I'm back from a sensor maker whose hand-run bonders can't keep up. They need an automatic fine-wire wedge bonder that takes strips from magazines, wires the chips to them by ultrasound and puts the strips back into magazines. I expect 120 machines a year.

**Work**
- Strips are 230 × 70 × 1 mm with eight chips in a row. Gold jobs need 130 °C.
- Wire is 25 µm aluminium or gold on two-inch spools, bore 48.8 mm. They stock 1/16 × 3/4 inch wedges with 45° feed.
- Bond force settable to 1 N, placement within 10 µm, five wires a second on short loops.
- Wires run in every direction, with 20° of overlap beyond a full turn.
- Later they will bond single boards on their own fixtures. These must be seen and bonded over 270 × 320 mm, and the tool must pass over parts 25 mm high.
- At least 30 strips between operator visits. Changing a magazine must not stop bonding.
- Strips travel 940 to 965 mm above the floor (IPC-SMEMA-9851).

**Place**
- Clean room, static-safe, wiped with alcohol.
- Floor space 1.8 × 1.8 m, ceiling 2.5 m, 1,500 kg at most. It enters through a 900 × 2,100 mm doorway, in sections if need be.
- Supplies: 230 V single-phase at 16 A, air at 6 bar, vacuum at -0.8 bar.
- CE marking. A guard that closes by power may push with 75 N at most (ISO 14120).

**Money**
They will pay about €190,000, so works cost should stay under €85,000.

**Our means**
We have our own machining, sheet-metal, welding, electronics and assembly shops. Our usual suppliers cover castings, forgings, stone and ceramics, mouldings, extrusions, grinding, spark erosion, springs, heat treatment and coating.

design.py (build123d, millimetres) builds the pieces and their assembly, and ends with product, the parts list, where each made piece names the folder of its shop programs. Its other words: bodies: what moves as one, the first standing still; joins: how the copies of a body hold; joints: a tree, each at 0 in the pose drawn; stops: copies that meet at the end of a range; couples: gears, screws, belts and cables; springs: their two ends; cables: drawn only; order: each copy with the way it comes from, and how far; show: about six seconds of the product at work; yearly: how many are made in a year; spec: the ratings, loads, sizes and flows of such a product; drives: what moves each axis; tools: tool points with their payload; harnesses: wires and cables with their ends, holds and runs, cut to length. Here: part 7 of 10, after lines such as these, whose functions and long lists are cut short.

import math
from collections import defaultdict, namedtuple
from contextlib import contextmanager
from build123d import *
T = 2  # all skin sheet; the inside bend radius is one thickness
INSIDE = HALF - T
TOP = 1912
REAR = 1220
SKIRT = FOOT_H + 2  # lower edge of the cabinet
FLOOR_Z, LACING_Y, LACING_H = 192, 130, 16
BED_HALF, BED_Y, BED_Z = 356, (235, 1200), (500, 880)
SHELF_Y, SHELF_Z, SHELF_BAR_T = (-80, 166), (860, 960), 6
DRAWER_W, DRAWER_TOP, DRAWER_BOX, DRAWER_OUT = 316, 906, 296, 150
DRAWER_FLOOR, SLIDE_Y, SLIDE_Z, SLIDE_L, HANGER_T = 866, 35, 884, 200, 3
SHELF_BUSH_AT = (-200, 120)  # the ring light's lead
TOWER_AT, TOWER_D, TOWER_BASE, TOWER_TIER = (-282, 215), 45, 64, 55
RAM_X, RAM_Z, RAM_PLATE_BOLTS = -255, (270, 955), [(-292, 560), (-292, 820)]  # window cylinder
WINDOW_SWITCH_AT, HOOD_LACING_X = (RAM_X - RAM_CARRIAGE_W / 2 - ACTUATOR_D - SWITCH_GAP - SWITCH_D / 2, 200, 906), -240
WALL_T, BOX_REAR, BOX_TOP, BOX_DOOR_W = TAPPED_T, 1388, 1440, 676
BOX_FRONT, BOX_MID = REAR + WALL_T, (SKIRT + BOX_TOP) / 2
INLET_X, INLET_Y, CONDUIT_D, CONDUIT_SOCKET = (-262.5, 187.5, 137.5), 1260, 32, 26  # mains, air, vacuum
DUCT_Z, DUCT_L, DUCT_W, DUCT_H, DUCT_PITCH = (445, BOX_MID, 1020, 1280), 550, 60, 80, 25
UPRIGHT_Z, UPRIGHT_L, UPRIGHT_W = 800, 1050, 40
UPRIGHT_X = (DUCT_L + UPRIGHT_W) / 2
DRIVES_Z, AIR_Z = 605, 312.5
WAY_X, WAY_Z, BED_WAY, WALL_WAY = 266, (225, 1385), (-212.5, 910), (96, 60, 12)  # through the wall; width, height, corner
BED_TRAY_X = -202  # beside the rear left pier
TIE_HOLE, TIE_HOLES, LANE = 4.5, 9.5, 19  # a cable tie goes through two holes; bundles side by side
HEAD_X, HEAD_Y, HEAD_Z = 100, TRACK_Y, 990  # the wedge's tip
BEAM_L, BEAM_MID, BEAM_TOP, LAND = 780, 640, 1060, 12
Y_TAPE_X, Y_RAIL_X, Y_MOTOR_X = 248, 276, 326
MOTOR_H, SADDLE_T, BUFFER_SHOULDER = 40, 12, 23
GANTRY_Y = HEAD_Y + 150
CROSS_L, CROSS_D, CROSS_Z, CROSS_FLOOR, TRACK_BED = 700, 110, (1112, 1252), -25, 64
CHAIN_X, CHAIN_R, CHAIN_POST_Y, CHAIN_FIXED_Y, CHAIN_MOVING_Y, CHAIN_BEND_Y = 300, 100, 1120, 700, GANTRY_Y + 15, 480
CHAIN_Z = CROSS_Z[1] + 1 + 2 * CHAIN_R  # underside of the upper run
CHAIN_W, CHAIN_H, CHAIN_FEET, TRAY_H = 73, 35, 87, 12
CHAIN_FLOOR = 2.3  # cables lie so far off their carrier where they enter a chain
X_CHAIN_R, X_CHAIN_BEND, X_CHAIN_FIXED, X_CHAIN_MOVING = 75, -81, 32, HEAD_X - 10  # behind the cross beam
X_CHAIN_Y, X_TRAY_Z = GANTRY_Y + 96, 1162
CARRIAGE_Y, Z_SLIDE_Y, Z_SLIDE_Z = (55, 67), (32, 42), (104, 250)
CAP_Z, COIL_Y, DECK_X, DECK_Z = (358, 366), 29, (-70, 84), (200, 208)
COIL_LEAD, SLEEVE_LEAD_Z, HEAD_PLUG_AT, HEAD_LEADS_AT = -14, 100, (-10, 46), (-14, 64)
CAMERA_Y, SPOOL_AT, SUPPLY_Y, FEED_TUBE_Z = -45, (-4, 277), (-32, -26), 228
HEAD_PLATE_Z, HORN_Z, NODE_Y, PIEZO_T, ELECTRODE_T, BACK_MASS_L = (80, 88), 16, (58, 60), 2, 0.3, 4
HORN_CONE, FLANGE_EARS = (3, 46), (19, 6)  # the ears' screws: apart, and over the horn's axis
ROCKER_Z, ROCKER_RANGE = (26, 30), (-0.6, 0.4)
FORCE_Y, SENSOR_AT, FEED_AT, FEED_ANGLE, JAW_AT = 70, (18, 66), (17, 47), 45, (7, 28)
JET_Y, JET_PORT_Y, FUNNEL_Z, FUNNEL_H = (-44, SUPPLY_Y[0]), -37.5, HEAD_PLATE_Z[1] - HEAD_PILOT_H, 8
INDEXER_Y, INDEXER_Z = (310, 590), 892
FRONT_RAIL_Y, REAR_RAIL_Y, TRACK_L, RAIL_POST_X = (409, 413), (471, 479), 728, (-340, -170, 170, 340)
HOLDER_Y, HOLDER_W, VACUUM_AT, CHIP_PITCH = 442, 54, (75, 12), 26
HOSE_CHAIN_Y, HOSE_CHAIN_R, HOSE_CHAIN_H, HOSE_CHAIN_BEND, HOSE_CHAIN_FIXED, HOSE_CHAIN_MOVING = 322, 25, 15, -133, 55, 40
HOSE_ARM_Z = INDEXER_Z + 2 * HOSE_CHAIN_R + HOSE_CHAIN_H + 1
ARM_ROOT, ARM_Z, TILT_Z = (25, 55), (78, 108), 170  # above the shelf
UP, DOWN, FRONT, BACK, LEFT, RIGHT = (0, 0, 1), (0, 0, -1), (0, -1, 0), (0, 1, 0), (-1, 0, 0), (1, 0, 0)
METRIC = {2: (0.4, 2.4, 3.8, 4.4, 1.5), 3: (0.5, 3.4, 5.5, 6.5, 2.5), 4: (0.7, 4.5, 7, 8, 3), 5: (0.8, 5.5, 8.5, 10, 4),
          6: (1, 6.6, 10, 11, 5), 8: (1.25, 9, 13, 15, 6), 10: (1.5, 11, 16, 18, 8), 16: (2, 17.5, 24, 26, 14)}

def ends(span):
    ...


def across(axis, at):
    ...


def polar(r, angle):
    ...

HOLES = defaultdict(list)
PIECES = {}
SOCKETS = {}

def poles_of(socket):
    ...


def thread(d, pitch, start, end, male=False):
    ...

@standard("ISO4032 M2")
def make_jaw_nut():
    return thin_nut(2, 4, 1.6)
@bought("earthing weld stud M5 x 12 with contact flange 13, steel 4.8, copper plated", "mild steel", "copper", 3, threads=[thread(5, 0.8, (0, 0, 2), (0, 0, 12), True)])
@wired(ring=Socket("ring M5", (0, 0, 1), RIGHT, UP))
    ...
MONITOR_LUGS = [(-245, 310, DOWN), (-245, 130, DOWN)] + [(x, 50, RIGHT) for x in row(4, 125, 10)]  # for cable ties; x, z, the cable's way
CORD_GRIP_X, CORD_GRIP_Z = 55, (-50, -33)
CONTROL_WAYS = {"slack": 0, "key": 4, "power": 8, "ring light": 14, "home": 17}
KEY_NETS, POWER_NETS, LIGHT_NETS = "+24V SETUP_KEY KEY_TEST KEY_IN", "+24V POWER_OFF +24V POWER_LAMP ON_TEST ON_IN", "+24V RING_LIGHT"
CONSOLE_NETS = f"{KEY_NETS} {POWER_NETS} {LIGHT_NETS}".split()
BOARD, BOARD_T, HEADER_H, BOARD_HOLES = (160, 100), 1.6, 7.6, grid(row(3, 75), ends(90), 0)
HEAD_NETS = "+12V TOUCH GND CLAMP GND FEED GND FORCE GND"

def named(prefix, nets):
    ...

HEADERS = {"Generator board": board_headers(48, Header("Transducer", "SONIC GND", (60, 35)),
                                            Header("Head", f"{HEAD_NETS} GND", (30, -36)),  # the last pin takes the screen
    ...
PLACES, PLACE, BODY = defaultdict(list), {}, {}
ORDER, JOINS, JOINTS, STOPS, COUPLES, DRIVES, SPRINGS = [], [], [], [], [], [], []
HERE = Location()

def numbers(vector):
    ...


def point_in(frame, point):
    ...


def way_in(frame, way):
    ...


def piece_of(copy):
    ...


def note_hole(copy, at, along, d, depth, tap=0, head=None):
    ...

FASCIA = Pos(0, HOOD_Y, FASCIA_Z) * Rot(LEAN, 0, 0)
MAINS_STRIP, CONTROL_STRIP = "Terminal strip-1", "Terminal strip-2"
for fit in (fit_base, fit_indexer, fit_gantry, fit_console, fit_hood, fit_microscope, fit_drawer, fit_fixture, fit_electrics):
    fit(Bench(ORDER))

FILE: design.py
for name, entry in PIECES.items():  # the tapped holes of bought units
    if tapped := [h for h in HOLES[name] if h.tap and "bought" in entry]:
        entry["threads"] = entry.get("threads", []) + [thread(h.tap, METRIC[h.tap][0], h.at, numbers(Vector(h.at) + Vector(h.along) * h.depth)) for h in tapped]

# ---------------------------------------------------------------- wiring and hoses
CONTROL_CORES = "white brown green yellow grey pink blue red black violet grey-pink red-blue white-green brown-green white-yellow"  # DIN 47100
MAINS_CORES, PHASE_CORES, SENSOR_CORES = "brown blue black grey", "brown black grey blue", "brown black blue"  # HD 308; IEC 60947-5-2
Cable = namedtuple("Cable", "kind d colours", defaults=(CONTROL_CORES,))
MAINS_CABLE, ISOLATOR_CABLE, CORD = Cable("3x2.5 rubber cable", 10.9, MAINS_CORES), Cable("4x2.5 cable", 9.6, MAINS_CORES), Cable("3x0.75 cable", 5.7, MAINS_CORES)
COIL_CABLE, SERVO_CABLE = Cable("4x0.75 screened chain cable", 6.9, PHASE_CORES), Cable("4x0.5 screened chain cable", 6.2, PHASE_CORES)
MOTOR_CABLE, Z_CABLE = Cable("4x0.5 screened chain cable", 6.2), Cable("2x0.34 screened chain cable", 5.1)
ENCODER_CABLE, SONIC_CABLE, HEAD_CABLE = Cable("8x0.14 screened chain cable", 4.8), Cable("2x0.14 screened chain cable", 4.1), Cable("9x0.25 screened chain cable", 6.2)
SENSOR_CABLE, THIN_CABLE, PAIR, DC_CABLE = Cable("3x0.14 chain cable", 2.9, SENSOR_CORES), Cable("4x0.14 chain cable", 3.9), Cable("2x0.14 chain cable", 3.5), Cable("2x0.75 cable", 5.6, "red black")
SAFETY_CABLE, SIX_CORE, HANDLER_CABLE = Cable("4x0.25 cable", 4.8), Cable("6x0.14 cable", 4.6), Cable("16x0.25 cable", 7.7)
TWO_CORE = Cable("2x0.25 cable", 4.2)
CAN_CABLE, THERMOCOUPLE = Cable("3x0.25 screened twisted cable", 4.8), Cable("2x0.22 screened PTFE flex thermocouple cable", 2.4, "green white")  # type K, IEC 60584-3
CAT6, USB, HDMI = Cable("Cat6 chain cable", 5), Cable("USB cable", 3.5), Cable("HDMI cable", 5)
HOSE, SUPPLY_HOSE, HOT_HOSE = Cable("PU hose 4x2.5", 4), Cable("PU hose 6x4", 6), Cable("silicone hose 4x2.5", 4)
WIRE_D = {"4 mm2": 4.3, "2.5 mm2": 3.66, "1.5 mm2": 3, "0.75 mm2": 2.33, "0.75 mm2 silicone": 2.2, "0.5 mm2": 1.72, "0.25 mm2": 1.45, "AWG30 PTFE flex": 0.7}
PLUG_LENGTHS = {"pluggable": 10, "RJ45": 22, "USB-A": 24, "USB-B": 24, "HDMI": 30, "D-sub": 34, "C13": 44, "M8": 30, "Micro-Fit": 8, "ring": 11, "spade": 12, "ferrule": 5, "spring": 2, "solder": 2, "weld": 1}
KEYED = {"pluggable": "coding pins and a label", "M8": "a numbered sleeve", "RJ45": "a label"}
HARNESSES = []
Port = namedtuple("Port", "copy socket first pins", defaults=("lead", 0, ()))  # first: the poles before it, which others use


class Hold:
    """A place and direction on a loom's way: a cable tie on a face of the copy `on`, a gland, an end, or a fork."""

    def __init__(self, at, along, entry=None, out=(0, 0, 0), gap=0.6):
        self.at, self.along, self.entry, self.out, self.gap = Vector(at), Vector(along).normalized(), entry or {}, Vector(out), gap
        self.name, self.nets, self.bundle = None, {}, []


def tie(on, at, out, along, through=0, frame=HERE, pocket=False, gap=0.6):
    """through: the thickness of a plate that gets two holes for it. pocket: a recess joins them where the plate lies on another piece."""
    at, out, along = Vector(point_in(frame, at)), Vector(way_in(frame, out)), Vector(way_in(frame, along)).normalized()
    for side in ends(TIE_HOLES) if through else ():
        note_hole(on, at + out.cross(along) * side, -out, TIE_HOLE, through)
    if pocket:
        note_hole(on, at - out * through, out, 18, 3)
    return Hold(at, along, {"tie": on}, out, gap)


def ties(on, first, last, out, through=0, **more):
    way = Vector(last) - Vector(first)
    count = math.ceil(way.length / 145)
    return [tie(on, Vector(first) + way.normalized() * round(way.length * k / count), out, way.normalized(), through, **more) for k in range(count + 1)]


def rounded(points, radius, step):
    """Points on the arcs that round a way's corners, so many degrees apart."""
    ways = [(b - a).normalized() for a, b in zip(points, points[1:])]
    turns = [0] + [math.tan(math.radians(a.get_angle(b)) / 2) for a, b in zip(ways, ways[1:])] + [0]
    room = [0.98 * (b - a).length / max(s + t, 1e-6) for a, b, s, t in zip(points, points[1:], turns, turns[1:])]
    line = []
    for k, corner in enumerate(points[1:-1]):
        a, b, turn = ways[k], ways[k + 1], turns[k + 1]
        if turn > 0.01:
            r, angle = min(radius, room[k], room[k + 1]), 2 * math.atan(turn)
            inward, steps = (b - a * a.dot(b)).normalized(), math.ceil(math.degrees(angle) / step - 0.01)
            line += [corner + a * r * (math.sin(t) - turn) + inward * r * (1 - math.cos(t)) for t in (angle * n / steps for n in range(steps + 1))]
    return line


def two_bends(start, leaving, end, arriving):
    """The corners of two arcs that lead from one direction into the other."""
    chord, both = end - start, leaving + arriving
    reach = chord.dot(chord) / (chord.dot(both) + math.sqrt(chord.dot(both) ** 2 + (4 - both.dot(both)) * chord.dot(chord)))
    return [start + leaving * reach, end - arriving * reach]


def length_of(points):
    return sum((b - a).length for a, b in zip(points, points[1:]))


def tenths(point):
    return [round(v, 1) + 0.0 for v in point]


def wire_colour(net):
    return {"PE": "green-yellow", "GND": "white", "CANH": "yellow", "CANL": "green"}.get(net) or {"L": "black", "N": "blue"}.get(net.split("_")[0]) or ("red" if net[0] == "+" else "violet")


def duct_at(point):
    if BOX_FRONT < point.Y < BOX_FRONT + DUCT_H:
        if abs(point.X) < DUCT_L / 2:
            return next((f"Duct-{n}" for n, z in enumerate(DUCT_Z, 1) if abs(point.Z - z) < DUCT_W / 2), None)
        if abs(point.X) < UPRIGHT_X + UPRIGHT_W / 2 and abs(point.Z - UPRIGHT_Z) < UPRIGHT_L / 2:
            return f"Upright duct-{1 + (point.X > 0)}"


def duct_along(line):
    """The duct in which most of a way lies."""
    ducts = [duct_at(p + (q - p) * (k / n)) for p, q in zip(line, line[1:]) for n in [math.ceil((q - p).length / 2)] for k in range(n)]
    kinds = [duct and piece_of(duct) for duct in ducts]
    return next((duct for duct, kind in zip(ducts, kinds) if duct and kinds.count(kind) > 0.51 * len(ducts)), None)


class Loom:
    """One harness. bend: the radius to which it is dressed."""

    def __init__(self, name, bend, after, cover=None):
        self.bend, self.cover, self.ends, self.runs, self.lines = bend, cover, {}, [], []
        self.entry = {"name": name, "after": after, "ends": {}, "holds": {}, "runs": [], "wires": [], "cables": []}

    def end(self, port):
        place, piece = PLACE[port.copy], piece_of(port.copy)
        if piece in HEADERS:
            header = HEADERS[piece][port.socket]
            nets = header.nets.split()
            middle = Vector(*header.at, BOARD_T + HEADER_H + PLUG_LENGTHS["pluggable"]) + Vector(*polar(header.pitch * (len(nets) - 1) / 2, header.turn))
            end = Hold(point_in(place, middle), way_in(place, UP), {"board": port.copy, "ref": port.socket})
            end.name, end.nets = f"{port.copy} {port.socket}", dict(enumerate(nets, 1))
        else:
            socket = SOCKETS[piece][port.socket]
            at, out = point_in(place, socket.at), way_in(place, socket.out)
            end = Hold(Vector(at) + Vector(out) * PLUG_LENGTHS.get(socket.by.split()[0], 0), out, {"on": port.copy, "by": socket.by, "at": at, "out": out})
            end.name = f"{port.copy} {port.socket}" + f" {port.first + 1}" * (socket.by == "ferrule" and port.first > 0)
            if socket.row:
                end.entry["row"] = way_in(place, socket.row)
            if socket.by.startswith(("lead", "pluggable", "spade")):  # the unit is fitted with its leads or plugs on it
                end.entry["after"] = port.copy
        if mark := KEYED.get(end.entry.get("by", "pluggable").split()[0]):
            end.entry["keyed"] = mark
        if end.entry.get("by", "pluggable").startswith(("pluggable", "spring")):  # these take the wires once they are threaded
            end.entry["fitted_in_place"] = True
        return self.ends.setdefault(end.name, end)

    def pins(self, port, nets):
        """Each net takes the pole that has it, or the next free one."""
        end, taken = self.end(port), list(port.pins)
        end.nets.update(zip(taken, nets))
        for net in nets[len(taken):]:
            taken.append(next(k for k in range(port.first + 1, 99) if k not in taken and end.nets.setdefault(k, net) == net))
        if end.entry.get("by", "").startswith(("ferrule", "spade")):
            poles = poles_of(SOCKETS[piece_of(port.copy)][port.socket])
            pins = {str(k): point_in(PLACE[port.copy], poles[k - 1]) for k in end.nets}
            middle = sum(map(Vector, pins.values()), Vector()) / len(pins)
            end.at += middle - Vector(end.entry["at"])
            end.entry.update(at=numbers(middle), pins=pins)
        return [str(k) for k in taken]

    def wires(self, size, nets, amps, *ports):
        """From each port to the next. A net "A>B" changes its name on the way."""
        nets = nets.split()
        for a, b in zip(ports, ports[1:]):
            for net, first, second in zip(nets, self.pins(a, [n.split(">")[0] for n in nets]), self.pins(b, [n.split(">")[-1] for n in nets])):
                self.entry["wires"].append([net, f"{self.end(a).name}.{first}", f"{self.end(b).name}.{second}", f"{size} {wire_colour(net.split('>')[-1])}", 0 if net.endswith("PE") else amps])
                self.lines.append((self.end(a), self.end(b), WIRE_D[size]))

    def cable(self, cable, nets, amps, source, target, *way, **how):
        """way: from the loom's trunk to the target."""
        nets, (a, b) = nets.split(), map(self.end, (source, target))
        cores = [[net, first, second, "green-yellow" if net == "PE" else colour, 0 if net == "PE" else amps]
                 for net, first, second, colour in zip(nets, self.pins(source, nets), self.pins(target, nets), cable.colours.split())]
        self.entry["cables"].append({"kind": cable.kind, "d": cable.d, "from": a.name, "to": b.name, **({"cores": cores} if cores else {"amps": amps} if amps else {})})
        self.lines.append((a, b, cable.d))
        if way:
            self.lay(*way, target, **how)

    def hose(self, source, target, *way, kind=HOSE, **how):
        self.cable(kind, "", 0, source, target, *way, **how)

    def lay(self, *way, **how):
        """Ports and holds in turn, with corners between them where two plain arcs won't do. spare: slack, where it crosses a joint."""
        way = [self.end(s) if isinstance(s, Port) else s if isinstance(s, Hold) else Vector(s) for s in way]
        holds = [k for k, s in enumerate(way) if isinstance(s, Hold)]
        self.runs += [(way[i:j + 1], dict(how)) for i, j in zip(holds, holds[1:])]
        return way[-1]

    def through_ducts(self, side, lane, level, *others):
        """Leads the ends that have no way yet along the ducts into the upright one on a side, and in it toward a level.
        lane: off the duct's middle, and off the wall. Gives the forks in the upright duct, from below."""
        (off, deep), forks, clear = lane, [], self.bend + 8
        x, y = side * (UPRIGHT_X + off), BOX_FRONT + deep
        taps = defaultdict(list)
        for end in [e for e in self.ends.values() if not self.runs_at(e)] + list(others):
            z = min((z for z in DUCT_Z if (z - end.at.Z) * round(end.along.Z) >= 0), key=lambda z: abs(z - end.at.Z))
            first = end.at + end.along * (1.8 * self.bend if end.along.Y > 0.5 else 0.25 * self.bend + 4)
            wall, slot = z + math.copysign(DUCT_W / 2 - 1, end.at.Z - z), (end.at.X // DUCT_PITCH + 0.5) * DUCT_PITCH
            entry = [Vector(slot, first.Y + (y - first.Y) * (wall - first.Z) / (z + off - first.Z), wall)] * (abs(slot - first.X) > 1)
            turn = Vector(slot if entry else first.X, y, z + off)
            taps[z].append((side * turn.X + max(clear, abs(wall - end.at.Z) + abs(first.Y - end.at.Y)), [end, first, *entry, turn]))
        for z in sorted(taps):
            corner, onward = Vector(x, y, z + off), Vector(side, 0, 0) if z == level else Vector(0, 0, math.copysign(1, level - z))
            fork, line = Hold(corner + onward * clear, onward), []
            for far, way in sorted(taps[z], key=lambda tap: tap[0]):
                if far > side * x - clear:
                    self.lay(*way, corner, fork, dressed=True)
                else:
                    line += [Hold((side * far, y, z + off), (side, 0, 0))] * (not line or far > side * line[-1].at.X + 12)
                    self.lay(*way, line[-1], dressed=True)
            if line:
                self.lay(*line, corner, fork, dressed=True)
            if forks:
                self.lay(forks[-1], *[(x, y, level + off)] * (level in (z, forks[-1].at.Z - off)), fork, dressed=True)
            forks.append(fork)
        return forks

    def runs_at(self, hold):
        return [run for run in self.runs if hold is run[0][0] or hold is run[0][-1]]

    def holds_between(self, start, goal, before=None):
        if start is goal:
            return [goal]
        for way, _ in self.runs_at(start):
            onward = way[-1] if way[0] is start else way[0]
            if onward is not before and (rest := self.holds_between(onward, goal, start)):
                return [start] + rest

    def join_runs(self, fork):
        """A fork at which nothing branches is only a point of the way."""
        (first, how), (second, other) = self.runs_at(fork)
        if how == other:
            self.runs = [run for run in self.runs if run[0] is not first and run[0] is not second]
            self.runs.append(((first if first[-1] is fork else first[::-1])[:-1] + (second if second[0] is fork else second[::-1])[1:], how))

    def write_run(self, way, how):
        a, *corners, b = way
        spare, points = how.pop("spare", 0), []
        if apex := how.get("chain"):
            b.along = a.along  # both point toward the bend
            length = sum((Vector(apex) - hold.at).dot(hold.along) for hold in (a, b)) + (math.pi / 2 - 1) * abs(a.at.Z - b.at.Z)
            how["chain"] = True
        else:
            leaving, arriving = a.along, -b.along if b.name in self.ends else b.along
            line = [a.at, *(corners if corners or how.get("dressed") else two_bends(a.at, leaving, b.at, arriving)), b.at]
            radius = self.bend * (1 if how.get("dressed") else 2 if corners else 100)
            fine, points = [a.at, *rounded(line, radius, 10), b.at], rounded(line, radius, 30 if how.get("dressed") else 45)
            length, near = length_of(fine) + spare, min(4, self.bend / 4)
            points = [p for p, before in zip(points, [a.at] + points)
                      if (p - before).length > near and all((p - hold.at).length > (self.bend / 2 if hold.name in self.ends else near) for hold in (a, b))]
            if how.get("dressed") and (duct := duct_along(fine)):
                how["in"] = duct
            elif self.entry["cables"]:  # outside the ducts a cable takes its own shape
                how.pop("dressed", None)
        if self.cover:
            how.setdefault("cover", self.cover)
        self.entry["runs"].append({"via": [a.name, math.ceil(length - 0.05), *map(tenths, points), b.name], **how})

    def __enter__(self):
        return self

    def __exit__(self, fault, *_):
        if fault:
            return
        for a, b, d in self.lines:
            for hold in self.holds_between(a, b):
                hold.bundle.append(d)
        holds = [hold for hold in dict.fromkeys(h for way, _ in self.runs for h in (way[0], way[-1])) if not hold.name]
        for fork in holds:
            if not fork.entry and len(self.runs_at(fork)) == 2:
                self.join_runs(fork)
        holds = [hold for hold in holds if self.runs_at(hold)]
        for n, hold in enumerate(holds, 1):
            across = max(sum(sorted(hold.bundle)[-2:]), 1.2 * math.hypot(*hold.bundle) * (len(hold.bundle) > 1))
            kind = "chain end" if any(way[-1] is hold and "chain" in how for way, how in self.runs) else next(iter(hold.entry), "fork")
            hold.name, hold.at = f"{kind} {n}", hold.at + hold.out * (across / 2 + hold.gap)
        for way, how in sorted(self.runs, key=lambda run: "chain" in run[1]):
            self.write_run(way, how)
        self.entry["holds"] = {hold.name: {**hold.entry, "at": tenths(hold.at), "along": numbers(hold.along)} for hold in holds}
        self.entry["ends"] = {name: end.entry for name, end in self.ends.items()}
        HARNESSES.append(self.entry)


def before(copy):
    """The copy whose step comes before this one's."""
    steps = [step["put"] for step in ORDER if "put" in step]
    return steps[steps.index([copy]) - 1][-1]


def closed_after(copy, *holds):
    """These are tied or plugged at another step than the rest of their loom."""
    for hold in holds:
        hold.entry["after"] = copy


def earth(way):
    return Port("Earth bar-1", first=way)


def stud(n):
    return Port(f"Earth stud-{n}", "ring")


def valve(port):
    return Port("Valve island-1", port)


def interface(ref, first=0):
    return Port("Interface board-1", ref, first)


def generator(ref):
    return Port("Generator board-1", ref)


def safety(plug):
    return Port("Safety relay-1", plug)


def computer(socket):
    return Port("Computer-1", socket)


def servo(axis, socket):
    return Port(f"Servo drive-{1 + SERVO_AXES.index(axis)}", socket)


def small_drive(axis, socket="motor"):
    return Port(f"Small drive-{1 + SMALL_AXES.index(axis)}", socket)


SERVO_AXES, SMALL_AXES = ("YR", "X", "P", "YL"), ("SPOOL", "Z", "GRIPPER", "R_LIFT", "R_TRAVERSE", "L_LIFT", "L_TRAVERSE")
PHASES, WINDINGS, TRACKS, CHANNELS, CAN = "U V W PE", "A1 A2 B1 B2", "5V 0V AP AN BP BN ZP ZN", "TEST1 IN1 TEST2 IN2", "CANH CANL GND"
MAINS_WAYS = {"isolator": 4, "computer": 8, "fan": 12, "inlet": 16}
BODY_WIRED, LAST_WIRED = before("Hanger rail left-1"), before("Duct lid-1")
FLOOR_LANES, FLOOR_END = (268, 243, 218), 1100


def wire_mains():
    with Loom("Mains inlet", 40, BODY_WIRED) as loom:
        outside, seal = Port("Gland-1", "outside"), Hold((INLET_X[0], INLET_Y, BOX_TOP + 8), DOWN, {"by": "Gland-1"})
        loom.cable(MAINS_CABLE, "L_IN N_IN PE", 6, outside, Port(MAINS_STRIP, "top", MAINS_WAYS["inlet"]), outside, seal)
    with Loom("Mains", 14, BODY_WIRED) as loom:
        def link(size, name, amps, source, *targets):
            loom.wires(size, f"L_{name} N_{name}", amps, Port(source, "bottom"), *[Port(t, "top") if isinstance(t, str) else t for t in targets])
        strip = {name: Port(MAINS_STRIP, "bottom", way) for name, way in MAINS_WAYS.items()}
        supplies, servos = [Port(f"{name} supply-1", "mains") for name in ("Control", "Drive")], [servo(axis, "mains") for axis in SERVO_AXES[::-1]]
        loom.wires("2.5 mm2", "L_IN N_IN", 6, strip["inlet"], strip["isolator"])
        loom.wires("2.5 mm2", "L_ON N_ON", 6, strip["isolator"], Port("Breaker-1", "top"))
        link("2.5 mm2", "FUSED", 6, "Breaker-1", Port("Mains filter-1", "bottom"))
        loom.wires("2.5 mm2", "L_CLEAN N_CLEAN", 6, *[Port(name, "top") for name in ("Mains filter-1", "Drive breaker-1", "Branch breaker-1")])
        link("0.75 mm2", "AUX", 2, "Branch breaker-1", strip["computer"], strip["fan"])
        link("0.75 mm2", "AUX", 2, "Branch breaker-1", supplies[0])
        link("1.5 mm2", "DRIVES", 5, "Drive breaker-1", "Contactor-1")
        link("1.5 mm2", "DRIVES", 2.3, "Drive breaker-1", supplies[1])  # ahead of the contactors: generator, camera and the small drives' logic stay on
        link("1.5 mm2", "K1", 5, "Contactor-1", "Contactor-2")
        link("1.5 mm2", "K2", 0.9, "Contactor-2", "Branch breaker-2")
        link("1.5 mm2", "K2", 4, "Contactor-2", *servos)
        link("0.75 mm2", "HEAT", 0.9, "Branch breaker-2", "Heater relay-1")
        for k, port in enumerate([*servos, *supplies, Port("Heater relay-1", "top"), Port("Mains filter-1", "bottom"), strip["inlet"], stud(3)]):
            loom.wires("2.5 mm2", "PE", 0, Port("Earth bar-1", "lead", k // 5 * 5, [k + 1]), port)
        for pole, name in ((19, "computer"), (20, "fan")):
            loom.wires("1.5 mm2", "PE", 0, Port("Earth bar-1", "lead", 18, [pole]), strip[name])
        floor = tie("Mounting wall-1", (-UPRIGHT_X, BOX_FRONT, 155), BACK, DOWN, WALL_T)
        loom.lay(floor, (-UPRIGHT_X, BOX_FRONT + 3, SKIRT + 6), stud(3))
        fork = loom.through_ducts(-1, (9, 44), 0)[0]
        loom.lay(fork, (fork.at.X, fork.at.Y, 265), floor.at + (0, 2.4, 20), floor, dressed=True)


def wire_controls():
    with Loom("Controls", 12, BODY_WIRED) as loom:
        loom.wires("4 mm2", "+24V_MAIN GND", 6, Port("Control supply-1", "out"), Port("Fuse module-1", "top"))
        loom.wires("2.5 mm2", "GND>PE", 0, Port("Control supply-1", "second", 1), earth(10))
        loom.wires("2.5 mm2", "+48V_MAIN GND", 7, Port("Drive supply-1", "out"), Port("Drive fuse-1", "top"))
        loom.wires("2.5 mm2", "GND>PE", 0, Port("Drive supply-1", "second", 1), earth(17))
        loom.wires("1.5 mm2", "+48V_DRIVES GND", 6, Port("Drive fuse-1", "out_1"), small_drive(SMALL_AXES[0], "power"))  # the rail bus takes it to the others
        loom.wires("1.5 mm2", "+48V_IN GND", 1, Port("Drive fuse-1", "out_2"), generator("J1"))
        loom.wires("0.75 mm2", "+24V_IN GND", 1.5, Port("Fuse module-1", "out_1"), interface("J1"))
        loom.wires("0.5 mm2", "+24V_SAFE GND", 0.6, Port("Fuse module-1", "out_3"), safety("supply"))
        for n in (1, 2):
            loom.wires("0.5 mm2", f"K{n}_A1 K{n}_A2", 0.2, safety("contactors"), Port(f"Contactor-{n}", "coil"))
            loom.wires("0.5 mm2", f"K{n}_TEST K{n}_OPEN", 0.01, safety("feedback"), Port(f"Contactor-{n}", "mirror"))
        for plug, nets, axes in (("bonder", "STO1 STO2", ("Z", "SPOOL")), ("bonder", "G_STO1 G_STO2", ("GRIPPER",)),
                                 ("handlers", "L_STO1 L_STO2", ("L_TRAVERSE", "L_LIFT")), ("handlers", "R_STO1 R_STO2", ("R_TRAVERSE", "R_LIFT"))):
            loom.wires("0.5 mm2", nets, 0.02, safety(plug), *[small_drive(axis, "torque_off") for axis in axes])
        loom.through_ducts(1, (9, 44), DRIVES_Z)
    with Loom("Signals", 19, BODY_WIRED) as loom:
        slack, console, home = (Port(CONTROL_STRIP, "top", CONTROL_WAYS[name]) for name in ("slack", "key", "home"))
        logic = [servo(axis, "logic") for axis in SERVO_AXES]
        loom.cable(TWO_CORE, "+24V_LOGIC GND", 1.2, Port("Fuse module-1", "out_2"), logic[0])
        loom.cable(TWO_CORE, "STO1 STO2", 0.1, safety("torque_off"), logic[0])
        for first, second in zip(logic, logic[1:]):
            loom.cable(SAFETY_CABLE, "+24V_LOGIC GND STO1 STO2", 0.9, first, second)
        loom.cable(TWO_CORE, "+24V GUARDS_OK", 0.3, interface("J8", 6), safety("status"))
        loom.cable(TWO_CORE, "+24V_VALVES GND", 0.3, safety("status"), valve("guarded"))
        loom.cable(TWO_CORE, "+24V_PUSHER GND", 0.1, safety("torque_off"), Port("Valve island-1", "guarded", 2))
        loom.cable(TWO_CORE, "+24V_WINDOW GND", 0.1, safety("air"), valve("window"))
        loom.cable(TWO_CORE, "+24V_DUMP GND", 0.1, Port("Safety relay-1", "air", 2), Port("Air service unit-1", "coil"))
        loom.cable(TWO_CORE, "+24V GND", 0.2, interface("J6"), valve("logic"))
        loom.cable(TWO_CORE, "+24V HEAT", 0.02, interface("J10"), Port("Heater relay-1", "control"))
        loom.cable(SENSOR_CABLE, "+24V SLACK GND", 0.02, interface("J8"), slack)
        loom.cable(SENSOR_CABLE, "+24V GRIPPER_HOME GND", 0.02, interface("J8", 3), home)
        loom.pins(console, CONSOLE_NETS)
        loom.cable(SIX_CORE, HEADERS["Interface board"]["J9"].nets, 0.2, interface("J9"), console)
        loom.cable(SAFETY_CABLE, "KEY_TEST KEY_IN ON_TEST ON_IN", 0.01, safety("console"), console)
        loom.through_ducts(1, (-9, 28), DRIVES_Z)
    with Loom("CAN bus", 29, BODY_WIRED) as loom:  # it goes on in the rail bus; the farthest drive's terminating resistor is switched on
        loom.cable(CAN_CABLE, CAN, 0.05, interface("J3"), generator("J3"))
        loom.cable(CAN_CABLE, CAN, 0.05, generator("J2"), valve("bus_in"))
        loom.cable(CAN_CABLE, CAN, 0.05, valve("bus_out"), small_drive(SMALL_AXES[-1], "bus"))
        loom.through_ducts(-1, (0, 68), DRIVES_Z)
    for first, second in zip(SERVO_AXES, SERVO_AXES[1:]):
        with Loom(f"Drive bus {first} to {second}", 25, BODY_WIRED) as loom:
            loom.cable(CAT6, "", 0, servo(first, "bus_out"), servo(second, "bus_in"), servo(first, "bus_out"))


def pipe_supplies():
    for name, n, target, deep in (("Air supply", 1, Port("Air service unit-1", "inlet"), 30), ("Vacuum supply", 2, valve("vacuum"), 23)):
        with Loom(name, 22, BODY_WIRED) as loom:
            outside, seal = Port(f"Hose gland-{n}", "outside"), Hold((INLET_X[n], INLET_Y, BOX_TOP + 8), DOWN, {"by": f"Hose gland-{n}"})
            loom.hose(outside, target, kind=SUPPLY_HOSE)
            loom.lay(outside, seal)
            if n == 1:
                foot = Hold((UPRIGHT_X + 9, BOX_FRONT + deep, AIR_Z + 50), DOWN)
                loom.lay(foot, foot.at - (0, 0, 50), target, dressed=True)
            forks = loom.through_ducts(1, (9, deep), DRIVES_Z, seal)
            if n == 1:
                loom.lay(forks[0], foot, dressed=True)
    with Loom("Air to the valves", 22, BODY_WIRED) as loom:
        loom.hose(Port("Air service unit-1", "outlet"), valve("air"), Port("Air service unit-1", "outlet"), kind=SUPPLY_HOSE)


def along_floor(loom, x, front):
    line = ties("Cabinet floor-1", (x, FLOOR_END, FLOOR_Z), (x, front, FLOOR_Z), UP, T)
    loom.lay(*line)
    return line


def down_to_floor(loom, fork, first, rise=0):
    """Out of the upright duct's foot and through the wall."""
    foot = loom.lay(fork, Hold((fork.at.X, fork.at.Y, UPRIGHT_Z - UPRIGHT_L / 2 + 10), DOWN), dressed=True)
    loom.lay(foot, (fork.at.X, fork.at.Y, WAY_Z[0] + rise), (first.at.X, FLOOR_END + 35, FLOOR_Z + 8), first, cover="ties")


def up_the_side(hand, y, top):
    x = hand * (INSIDE - LACING_H)
    return ties(f"Long lacing bar-{1 + (hand > 0)}", (x, y, 290), (x, y, top), (-hand, 0, 0))


def wire_cabinet():
    with Loom("Cabinet mains", 34, BODY_WIRED) as loom:
        floor, side = along_floor(loom, -FLOOR_LANES[0], 230), up_the_side(-1, LACING_Y + 6, 700)
        loom.cable(ISOLATOR_CABLE, "L_IN N_IN L_ON N_ON", 6, Port(MAINS_STRIP, "top", MAINS_WAYS["isolator"]), Port("Isolator contacts-1"), floor[-1], *side)
        loom.cable(CORD, "L_AUX N_AUX PE", 1.1, Port(MAINS_STRIP, "top", MAINS_WAYS["computer"]), computer("mains"), floor[1])
        loom.wires("2.5 mm2", "PE", 0, earth(11), stud(1))
        loom.lay(floor[0], stud(1))
        loom.wires("0.75 mm2", "PE", 0, earth(12), Port("Wrist socket-1"))
        loom.lay(side[-1], tie("Long lacing bar-1", (LACING_H - INSIDE, LACING_Y + 6, 840), RIGHT, UP), Port("Wrist socket-1"))
        down_to_floor(loom, loom.through_ducts(-1, (9, 24), 0)[0], floor[0], 8)
    with Loom("Window and ring light", 18, BODY_WIRED) as loom:
        floor, side = along_floor(loom, -FLOOR_LANES[1], 250), up_the_side(-1, LACING_Y - 6, 870)
        plate_x = WINDOW_SWITCH_AT[0] - 4
        ram = ties("Cylinder plate-1", (plate_x, BED_Y[0] - 8, 340), (plate_x, BED_Y[0] - 8, 820), FRONT, 8, pocket=True)
        loom.hose(valve("window_a"), Port("Air elbow-1"), floor[-1])
        loom.hose(valve("brake"), Port("Air fitting-1"), floor[-1])
        loom.hose(valve("window_b"), Port("Air elbow-2"), floor[-1], *ram, tie("Cylinder plate-1", (RAM_X - 24, BED_Y[0] - 8, 872), FRONT, UP, 8, pocket=True))
        closed_after("Air elbow-2", loom.end(Port("Air elbow-2")))
        loom.cable(SAFETY_CABLE, named("WINDOW", CHANNELS), 0.01, safety("window"), Port("Door switch-1"), ram[-1])
        bush = loom.lay(floor[-1], *side, Hold((*SHELF_BUSH_AT, SHELF_Z[1]), UP, {"by": "Shelf bush-1"}))
        arm = tie("Scope arm-1", (110, 0, ARM_Z[0]), DOWN, RIGHT, frame=PLACE["Scope arm-1"])
        loom.lay(bush, arm, spare=110)
        light = PLACE["Ring light-1"]
        grip = Hold(point_in(light, (CORD_GRIP_X, 0, CORD_GRIP_Z[0] + 3)), way_in(light, UP), {"by": "Ring light-1"})
        loom.lay(arm, (-105, -45, 1020), (-70, -50, 1090), grip, spare=100)
        loom.cable(PAIR, LIGHT_NETS, 0.17, Port(CONTROL_STRIP, "bottom", CONTROL_WAYS["ring light"]), Port("Ring light-1"), grip)
        down_to_floor(loom, loom.through_ducts(-1, (-9, 24), 0)[0], floor[0], 8)
    with Loom("Console", 26, BODY_WIRED) as loom:
        floor, side = along_floor(loom, FLOOR_LANES[1], 230), up_the_side(1, LACING_Y + 6, 700)
        loom.cable(THIN_CABLE, KEY_NETS, 0.01, Port(CONTROL_STRIP, "bottom", CONTROL_WAYS["key"]), Port("Contact block-2"), floor[-1], *side)
        loom.cable(SIX_CORE, POWER_NETS, 0.02, Port(CONTROL_STRIP, "bottom", CONTROL_WAYS["power"]), Port("Contact block-1"), side[-1])
        loom.cable(CAN_CABLE, CAN, 0.05, interface("J2"), Port("Computer-1", "can", pins=(7, 2, 3)), floor[1])  # CiA 303
        loom.cable(CAT6, "", 0, servo("YR", "bus_in"), computer("drives"), floor[1])
        down_to_floor(loom, loom.through_ducts(1, (9, 68), 0)[0], floor[0], -8)
    for hand, name, unit, socket in ((-1, "Keypad and keyboard", "Keypad-1", "front_1"), (1, "Trackball", "Trackball-1", "front_3")):
        with Loom(name, 18, BODY_WIRED) as loom:
            floor, side = tie("Cabinet floor-1", (hand * 210, 190, FLOOR_Z), UP, (hand, -1, 0), T), up_the_side(hand, LACING_Y - 6, 820)
            for hold in side:  # on the bar's front edge
                hold.at, hold.out = hold.at + (hand, 0, 12), Vector(FRONT)
            loom.cable(USB, "", 0.1, computer(socket), Port(unit, "usb"), computer(socket), floor, *side)
            if hand < 0:
                loom.lay(computer("front_2"), floor)
                hanger = tie("Drawer hanger-1", (-DRAWER_W / 2, 120, 930), RIGHT, FRONT, HANGER_T)
                drawer = tie("Drawer-1", (-20, 138, 888), FRONT, RIGHT, T)
                loom.lay(side[-1], (-340, LACING_Y, 900), (-200, 160, 925), (-150, 160, 930), hanger)
                loom.lay(hanger, (-155, 50, 925), (-95, 50, 915), (-75, 135, 892), drawer)
                loom.cable(USB, "", 0.1, computer("front_2"), Port("Keyboard-1"), drawer)


def wire_hood():
    with Loom("Hood", 24, BODY_WIRED) as loom:
        wall = ties("Lacing bar-3", (HOOD_LACING_X, REAR - T - LACING_H, 1510), (HOOD_LACING_X, REAR - T - LACING_H, 1800), FRONT, gap=2)
        roof = [hold for n, y in ((2, 960), (1, 480)) for hold in ties(f"Lacing bar-{n}", (HOOD_LACING_X, y + 160, TOP - T - LACING_H), (HOOD_LACING_X, y - 160, TOP - T - LACING_H), DOWN, gap=2)]
        lugs = [tie("Monitor-1", (x, 27, z), BACK, way, frame=FASCIA) for x, z, way in MONITOR_LUGS]
        loom.cable(SAFETY_CABLE, named("HOOD_STOP", CHANNELS), 0.01, safety("hood_stop"), Port("Contact block-3"), *wall, *roof, *lugs)
        loom.cable(DC_CABLE, "+24V_MONITOR GND", 1.3, Port("Fuse module-1", "out_4"), Port("Monitor-1", "power"), lugs[0])
        loom.cable(SIX_CORE, "+24V GREEN AMBER RED BUZZER", 0.2, interface("J7"), Port("Tower base-1"), roof[-1], (HOOD_LACING_X, 290, TOP - 28), (*TOWER_AT, TOP - 40))
        loom.cable(PAIR, "PILOT +24V", 0.01, interface("J7", 5), Port("Pilot lamp-1"), roof[-1])
        floor = along_floor(loom, -FLOOR_LANES[2], 960)
        behind = loom.lay(floor[-1], tie("Cabinet floor-1", (-140, 870, FLOOR_Z), UP, (2, -1, 0), T))
        for cable, socket, target, lug in ((HDMI, "video", Port("Monitor-1", "video"), 0), (USB, "rear_1", Port("Monitor-1", "touch"), 0),
                                           (USB, "rear_2", Port("Usb socket-1", "usb"), 1), (USB, "rear_3", Port("Usb socket-2", "usb"), 1)):
            loom.cable(cable, "", 0.5 * (cable is USB), computer(socket), target, lugs[lug])
            loom.lay(behind, computer(socket))
        loom.wires("2.5 mm2", "PE", 0, earth(13), stud(2))
        loom.lay(wall[0], stud(2))
        low, *_, high = loom.through_ducts(-1, (9, 60), WAY_Z[1])
        loom.lay(high, (high.at.X, high.at.Y, WAY_Z[1] - 10), (HOOD_LACING_X, REAR - 26, WAY_Z[1]), wall[0], dressed=True)
        down_to_floor(loom, low, floor[0], -8)


def over_y_chain(loom, hand, lane):
    """From the electrics box's end of the arm to the cross beam; gives both ties."""
    x = hand * CHAIN_X + lane * LANE
    arm = ties(f"Arm tray-{1 + (hand > 0)}", (x, CHAIN_POST_Y - 15, CHAIN_Z + TRAY_H), (x, CHAIN_FIXED_Y + 18, CHAIN_Z + TRAY_H), UP, T)
    beam = tie("Cross beam-1", (x, CHAIN_MOVING_Y + 27, CROSS_Z[1]), UP, BACK, 14, gap=CHAIN_FLOOR)
    loom.lay(loom.lay(*arm), beam, chain=(x, CHAIN_BEND_Y - CHAIN_R, 0))
    return arm[0], beam


def up_to_arm(loom, fork, first):
    """Out of the upright duct's head, and slanting through the wall."""
    slope, y = 1.3, REAR + WALL_T / 2
    top = CHAIN_Z + TRAY_H + 7
    loom.lay(fork, (fork.at.X, fork.at.Y, WAY_Z[1] - slope * (fork.at.Y - y)), (first.at.X, y - (top - WAY_Z[1]) / slope, top), first, dressed=True)


HEAD = Pos(HEAD_X, HEAD_Y, HEAD_Z)


def over_x_chain(loom, beam, lane):
    """From the cross beam to the front of the carriage cap's tail."""
    y = X_CHAIN_Y + lane * LANE
    tray = ties("Chain tray-1", (220, y, X_TRAY_Z), (X_CHAIN_FIXED + 14, y, X_TRAY_Z), UP, T, gap=CHAIN_FLOOR)
    mouth = tie("Carriage cap-1", (X_CHAIN_MOVING + 14, y, HEAD_Z + CAP_Z[0]), DOWN, RIGHT, 8, gap=CHAIN_FLOOR)
    loom.lay(beam, (beam.at.X, max(y, X_CHAIN_Y), CROSS_Z[1] + 9), (beam.at.X, y, X_TRAY_Z + 9), tray[0], cover="ties")
    loom.lay(loom.lay(*tray), mouth, chain=(X_CHAIN_BEND - X_CHAIN_R, y, 0))
    return loom.lay(mouth, tie("Carriage cap-1", (77 + lane * LANE, 176, CAP_Z[0]), DOWN, FRONT, 8, HEAD))

def wire_gantry():
    def on_head(*points):
        return [point_in(HEAD, p) for p in points]

    def z_loop(loom, cap, y):
        bracket = tie("Cable bracket-1", (DECK_X[1], y, 294), LEFT, DOWN, 3, HEAD)
        closed_after("Cable bracket-1", bracket)
        return loom.lay(cap, bracket, spare=4)

    def y_coil(loom, beam, hand, axis):
        coil = Port(f"Motor coil-{1 + (hand > 0)}", "top")
        loom.cable(COIL_CABLE, named(axis, PHASES), 3, servo(axis, "motor"), coil, beam, (beam.at.X, X_CHAIN_Y, CROSS_Z[1] + 9), loom.end(coil).at + (0, 0, 40))

    def y_encoder(loom, beam, hand, axis):
        n = 1 + (hand > 0)
        saddle = tie(f"Saddle-{n}", (hand * (Y_TAPE_X + 1), GANTRY_Y + 93, BEAM_TOP + MOTOR_H), DOWN, FRONT, SADDLE_T, gap=1.6)
        loom.cable(ENCODER_CABLE, named(axis, TRACKS), 0.2, servo(axis, "encoder"), Port(f"Read head-{n}"),
                   beam, (beam.at.X, X_CHAIN_Y if hand > 0 else saddle.at.Y + 60, CROSS_Z[1] + 9), saddle.at + (0, 60, -4), saddle)

    with Loom("Left Y axis", 38, BODY_WIRED) as loom:
        arm, beam = over_y_chain(loom, -1, -1)  # in the outer lane, clear of the X chain's bend
        y_coil(loom, beam, -1, "YL")
        y_encoder(loom, beam, -1, "YL")
        up_to_arm(loom, loom.through_ducts(-1, (-9, 66), WAY_Z[1])[-1], arm)
    with Loom("Gantry motors", 38, BODY_WIRED) as loom:
        arm, beam = over_y_chain(loom, 1, 1)
        cap = over_x_chain(loom, beam, 0)
        y_coil(loom, beam, 1, "YR")
        loom.cable(COIL_CABLE, named("X", PHASES), 3, servo("X", "motor"), Port("Motor coil-3", "side"), cap, *on_head((77, 55, 351), (79, 73, 238)))
        loom.cable(SERVO_CABLE, named("P", PHASES), 1.1, servo("P", "motor"), Port("P motor-1", "power"), z_loop(loom, cap, 6))
        up_to_arm(loom, loom.through_ducts(1, (-9, 58), WAY_Z[1])[-1], arm)
    with Loom("Gantry encoders and camera", 27, BODY_WIRED) as loom:
        arm, beam = over_y_chain(loom, 1, -1)
        cap = over_x_chain(loom, beam, 1)
        carriage = tie("X carriage-1", (62, CARRIAGE_Y[0], 262), FRONT, DOWN, 12, HEAD)
        y_encoder(loom, beam, 1, "YR")
        loom.cable(ENCODER_CABLE, named("X", TRACKS), 0.2, servo("X", "encoder"), Port("Read head-3"), cap)
        loom.cable(ENCODER_CABLE, named("Z", TRACKS), 0.2, small_drive("Z", "encoder"), Port("Read head-4"), cap, *on_head((96, 150, 350), (62, 52, 320)), carriage)
        closed_after("Read head-4", carriage)
        loom.cable(ENCODER_CABLE, named("P", "5V 0V DP DN CP CN BAT BAT0"), 0.2, servo("P", "encoder"), Port("P motor-1", "encoder"), z_loop(loom, cap, -13))
        outer = loom.lay(cap, tie("Cable bracket-1", (DECK_X[1] + 3, -14, 272), RIGHT, (0, -1, -3), 3, HEAD), spare=4)
        loom.cable(THIN_CABLE, "+12V GND TRIGGER GND", 0.35, generator("J6"), Port("Camera-1", "power", pins=(1, 3, 4, 2)), outer, *on_head((DECK_X[1] + 8, CAMERA_Y + 7, 190)))
        loom.cable(CAT6, "", 0, computer("camera"), Port("Camera-1", "data"), outer, *on_head((DECK_X[1] + 8, CAMERA_Y - 5, 178)))
        loom.hose(valve("nozzle_b"), Port("Air fitting-3"), outer, *on_head((DECK_X[1] + 8, JET_PORT_Y, FEED_TUBE_Z)))
        floor = along_floor(loom, FLOOR_LANES[2], 900)
        loom.lay(floor[-1], computer("camera"))
        forks = loom.through_ducts(1, (9, 58), WAY_Z[1])
        up_to_arm(loom, forks[-1], arm)
        down_to_floor(loom, forks[0], floor[0], 8)
    with Loom("Head supply", 31, BODY_WIRED) as loom:
        arm, beam = over_y_chain(loom, 1, 0)
        bracket = z_loop(loom, over_x_chain(loom, beam, -1), 25)
        slide, deck = tie("Z slide-1", (-8, Z_SLIDE_Y[0], 238), FRONT, LEFT, 10, HEAD), tie("Motor deck-1", (8, 22, DECK_Z[1]), UP, LEFT, 8, HEAD)
        loom.cable(Z_CABLE, "Z_PLUS Z_MINUS", 2, small_drive("Z"), Port("Z coil-1"), bracket, *on_head((74, 26, 222), (0, 18, 215)))
        loom.cable(THIN_CABLE, named("SPOOL", WINDINGS), 0.3, small_drive("SPOOL"), Port("Spool motor-1"), bracket, slide, *on_head((-48, 26, 238), (-40, -10, 277)))
        loom.cable(SENSOR_CABLE, "+24V SLACK GND", 0.02, Port(CONTROL_STRIP, "bottom", CONTROL_WAYS["slack"]), Port("Slack sensor-1"), slide)
        loom.hose(valve("nozzle_a"), Port("Air elbow-7"), slide)
        loom.cable(HEAD_CABLE, HEAD_NETS, 0.6, generator("J5"), Port("Motor deck-1", "supply"), bracket, *on_head((75, 26, 214), (24, 26, 214)), deck)
        loom.cable(SONIC_CABLE, "SONIC GND", 0.3, generator("J4"), Port("Motor deck-1", "supply", 10))
        loom.end(Port("Motor deck-1", "supply")).entry["mates"] = "Sleeve lead.Motor deck-1 sleeve"
        closed_after("Cable bracket-1", slide, deck, loom.end(Port("Motor deck-1", "supply")))
        closed_after("Air elbow-7", loom.end(Port("Air elbow-7")))
        up_to_arm(loom, loom.through_ducts(1, (-9, 44), WAY_Z[1])[-1], arm)
    fine = "AWG30 PTFE flex"
    with Loom("Sleeve lead", 3, BODY_WIRED) as loom:  # loose fine wires, which twist in the sleeve and stay there when the head is changed
        upper, lower = Port("Motor deck-1", "sleeve"), Port("Head plate-1", "sleeve")
        loom.end(upper).entry.update(mates="Head supply.Motor deck-1 supply", fitted_in_place=True)  # the crimped contacts go through the sleeve, then into their housings
        loom.end(lower).entry.update(mates="Head leads.Head plate-1 head", fitted_in_place=True)
        for first, nets, amps in ((0, "+12V TOUCH GND CLAMP GND FEED GND", 0.05), (7, "FORCE GND", 0.6), (10, "SONIC GND", 0.3)):
            loom.wires(fine, nets, amps, upper._replace(first=first), lower._replace(first=first))
        deck = loom.lay(upper, tie("Motor deck-1", (-16, 0, DECK_Z[1]), UP, RIGHT, 8, HEAD))
        neck = Hold(*on_head((-9.5, 0, SLEEVE_LEAD_Z)), LEFT, {"by": "glue", "on": "Rotary sleeve-1"})
        loom.lay(deck, *on_head((-4.2, 0, DECK_Z[1] + 4), (-4, 0, 190), (-3.2, 0, SLEEVE_LEAD_Z)), neck, spare=2)
        loom.lay(neck, *on_head((-18, 0, SLEEVE_LEAD_Z), (-18, 10, 98), (HEAD_PLUG_AT[0], 25, 98), (HEAD_PLUG_AT[0], 31, HEAD_PLATE_Z[1] + 4)), lower, dressed=True)
        closed_after("Tube bush-1", neck)
        closed_after(before("Head cover-1"), deck, loom.end(upper), loom.end(lower))
    with Loom("Head leads", 3, BODY_WIRED) as loom:  # made up on the bench, they come off with the head
        plug = Port("Head plate-1", "head")
        loom.end(plug).entry.update(mates="Sleeve lead.Head plate-1 sleeve", fitted_in_place=True)
        for first, nets, amps, unit in ((0, "+12V TOUCH GND", 0.02, "Touchdown sensor-1"), (3, "CLAMP GND", 0.05, "Jaw actuator-1"), (5, "FEED GND", 0.05, "Feed stage-1"),
                                        (7, "FORCE GND", 0.6, "Force coil-1"), (11, "GND", 0.3, "Node flange-1")):
            loom.wires(fine, nets, amps, plug._replace(first=first), Port(unit))
        loom.wires(fine, "SONIC", 0.3, plug._replace(first=10), Port("Electrode-2"), Port("Electrode-1"))
        hole = Hold(*on_head((*HEAD_LEADS_AT, sum(HEAD_PLATE_Z) / 2)), DOWN, {"by": "glue", "on": "Head plate-1"})
        loom.lay(plug, *on_head((HEAD_PLUG_AT[0], 57, HEAD_PLATE_Z[1] + 4), (*HEAD_LEADS_AT, HEAD_PLATE_Z[1] + 4)), hole, dressed=True)
        loom.lay(plug, *on_head((HEAD_PLUG_AT[0], 59, HEAD_PLATE_Z[1] + 4), (8, SENSOR_AT[1], 95.5), (*SENSOR_AT, 95.5)), Port("Touchdown sensor-1"), dressed=True)
        below = loom.lay(hole, Hold(*on_head((*HEAD_LEADS_AT, HEAD_PLATE_Z[0] - 4)), DOWN))
        cheek = tie("Head cheek-1", (-14, 21, 68), RIGHT, FRONT, 6, HEAD)
        loom.lay(below, *on_head((*HEAD_LEADS_AT, 70), (-12.2, 36, 70)), cheek, dressed=True)
        loom.lay(cheek, *on_head((-12.2, 0, 68), (-1, -6, 50), (-1, -6, JAW_AT[1])), Port("Jaw actuator-1"), spare=1)
        loom.lay(below, *on_head((*HEAD_LEADS_AT, 70), (-12, 40, 70)), Port("Feed stage-1"), dressed=True)
        loom.lay(below, *on_head((*HEAD_LEADS_AT, 68), (-22, FORCE_Y, 55), (-22, FORCE_Y, ROCKER_Z[1] + 2)), Port("Force coil-1"), spare=1)
        rocker = Hold(*on_head((-13.9, 75, 28)), DOWN, {"by": "glue", "on": "Rocker-1"})
        loom.lay(below, *on_head((*HEAD_LEADS_AT, 70), (-17, 77, 57), (-17, 77, 40)), rocker, spare=1)
        loom.lay(rocker, *on_head((-14, 75, HORN_Z + FLANGE_EARS[1] - 2.2)), Port("Node flange-1"), dressed=True)
        front, rear = (loom.end(Port(f"Electrode-{n}")) for n in (1, 2))
        loom.lay(rocker, *on_head((-14, 75, HORN_Z)), rear.at - (4, 0, 0), rear, rear.at - (4, 0, 0), front.at - (4, 0, 0), front, dressed=True)
        closed_after("Wire tube-1", hole, cheek, rocker, front, rear, loom.end(Port("Node flange-1")))
        closed_after(before("Head cover-1"), loom.end(plug))


def wire_indexer():
    def along_bed(loom, lane, deep):
        x, y, slot = BED_TRAY_X + lane * LANE, BOX_FRONT + deep, BED_WAY[0] + lane * DUCT_PITCH
        line = ties("Bed tray-1", (x, BED_Y[1] - 12, INDEXER_Z + T), (x, INDEXER_Y[1] + 25, INDEXER_Z + T), UP, T)
        way = loom.lay(line[0], (x, y, low), Hold((slot, y, DUCT_Z[1] + 50), DOWN), dressed=True, cover="braid")
        return way, loom.lay(*line)

    def on_base(x, y, along, **more):
        return tie("Indexer base-1", (x, y, INDEXER_Z), UP, along, INDEXER_Z - BED_Z[1], pocket=True, **more)

    def round_post(hand, n):
        post = tie(f"Rail post-{n}", (hand * (edge - 6), 485, raised), (hand, 0, 0), FRONT, 20 * (hand > 0), gap=2.4)
        closed_after("@hose arm", post)
        return post

    edge, low, raised = TRACK_L / 2 - 8, INDEXER_Z + 6, INDEXER_Z + 22
    with Loom("Gripper motor", 35, BODY_WIRED) as loom:
        way, bed = along_bed(loom, -1, 28)
        loom.cable(MOTOR_CABLE, named("GRIPPER", WINDINGS), 2, small_drive("GRIPPER"), Port("Screw motor-1"),
                   bed, (bed.at.X, 540, low), on_base(-272, 540, LEFT), (-edge, 540, raised), round_post(-1, 1))
        drive = loom.end(small_drive("GRIPPER"))
        loom.lay(drive, *[(hold.at.X, way.at.Y, DUCT_Z[1] - 9) for hold in (drive, way)], way, dressed=True)
    with Loom("Heater", 14, BODY_WIRED) as loom:
        way, bed = along_bed(loom, 0, 34)
        relay, cutout, block_earth = Port("Heater relay-1", "bottom"), Port("Thermal cutout-1"), Port("Heater block-1", "ring")
        fork = loom.lay(bed, on_base(-165, 552, RIGHT))
        sides = loom.lay(fork, on_base(-125, 510, FRONT)), loom.lay(fork, on_base(-30, 552, RIGHT), on_base(100, 552, RIGHT), on_base(140, 510, FRONT))
        loom.wires("0.75 mm2 silicone", "L_HEATER", 0.9, relay, cutout)
        for n, side in enumerate(sides, 1):
            heater = Port(f"Cartridge heater-{n}")
            loom.wires("0.75 mm2 silicone", "L_COOL", 0.45, cutout, heater)
            loom.wires("0.75 mm2 silicone", "N_HEAT", 0.45, relay, heater)
            loom.cable(THERMOCOUPLE, f"TC{n}_P TC{n}_N", 0, interface("J11"), heater, side, spare=4)
        loom.wires("0.75 mm2 silicone", "PE", 0, relay, block_earth)
        loom.lay(sides[0], (-120, 490, low), (-78, HOLDER_Y, low), cutout, spare=3)
        loom.lay(sides[0], block_earth, spare=3)
        loom.wires("0.75 mm2 silicone", "PE", 0, relay, Port("Indexer base-1", "ring"))  # in a twin ferrule with the block's
        loom.lay(sides[0], Port("Indexer base-1", "ring"), spare=2)
        loom.through_ducts(-1, (-9, 34), BED_WAY[1], way)
    with Loom("Indexer air", 16, BODY_WIRED) as loom:
        way, bed = along_bed(loom, 1, 46)
        rear = [on_base(x, 574, RIGHT) for x in (-120, 10, 140)] + [on_base(280, 540, RIGHT)]
        end = loom.lay(bed, *rear, (edge, 540, raised), round_post(1, 4), on_base(edge - 5, 385, FRONT))
        front = [on_base(x, HOSE_CHAIN_Y, LEFT, gap=CHAIN_FLOOR) for x in (300, 185)] + [tie("Gripper chain-1", (HOSE_CHAIN_FIXED + 12, HOSE_CHAIN_Y, INDEXER_Z + 3.1), UP, LEFT)]
        arm = tie("Hose arm-1", (HOSE_CHAIN_MOVING + 11, HOSE_CHAIN_Y, HOSE_ARM_Z), DOWN, RIGHT, T, gap=CHAIN_FLOOR)
        loom.lay(loom.lay(end, *front), arm, chain=(HOSE_CHAIN_BEND - HOSE_CHAIN_R, HOSE_CHAIN_Y, 0))
        closed_after("@hose arm", end, *front, arm)
        lift = loom.lay(rear[0], (-60, 574, low + 12), on_base(-60, 520, FRONT))  # over the heater's wires
        for port, holder, jaw in (("a", 3, 5), ("b", 4, 6)):
            loom.hose(valve(f"holder_{port}"), Port(f"Air elbow-{holder}"), lift)
            elbow = Port(f"Air elbow-{jaw}")
            loom.hose(valve(f"jaw_{port}"), elbow, arm, arm.at + (21, 0, -6), (arm.at.X + 21, *tuple(loom.end(elbow).at)[1:]))
        under = loom.lay(rear[1], (VACUUM_AT[0], 574, low + 12), on_base(VACUUM_AT[0], 510, FRONT))
        loom.hose(valve("vacuum_a"), Port("Air fitting-2"), under, kind=HOT_HOSE, spare=1)
        loom.cable(SENSOR_CABLE, "+24V HOLDER_DOWN GND", 0.02, valve("switch"), Port("Cylinder switch-1"), under)
        loom.cable(SENSOR_CABLE, "+24V GRIPPER_HOME GND", 0.02, Port(CONTROL_STRIP, "bottom", CONTROL_WAYS["home"]), Port("Home sensor-1"), end, (356, 345, low), (366, 345, 920), (366, 366, 927))
        loom.through_ducts(-1, (-9, 46), BED_WAY[1], way)
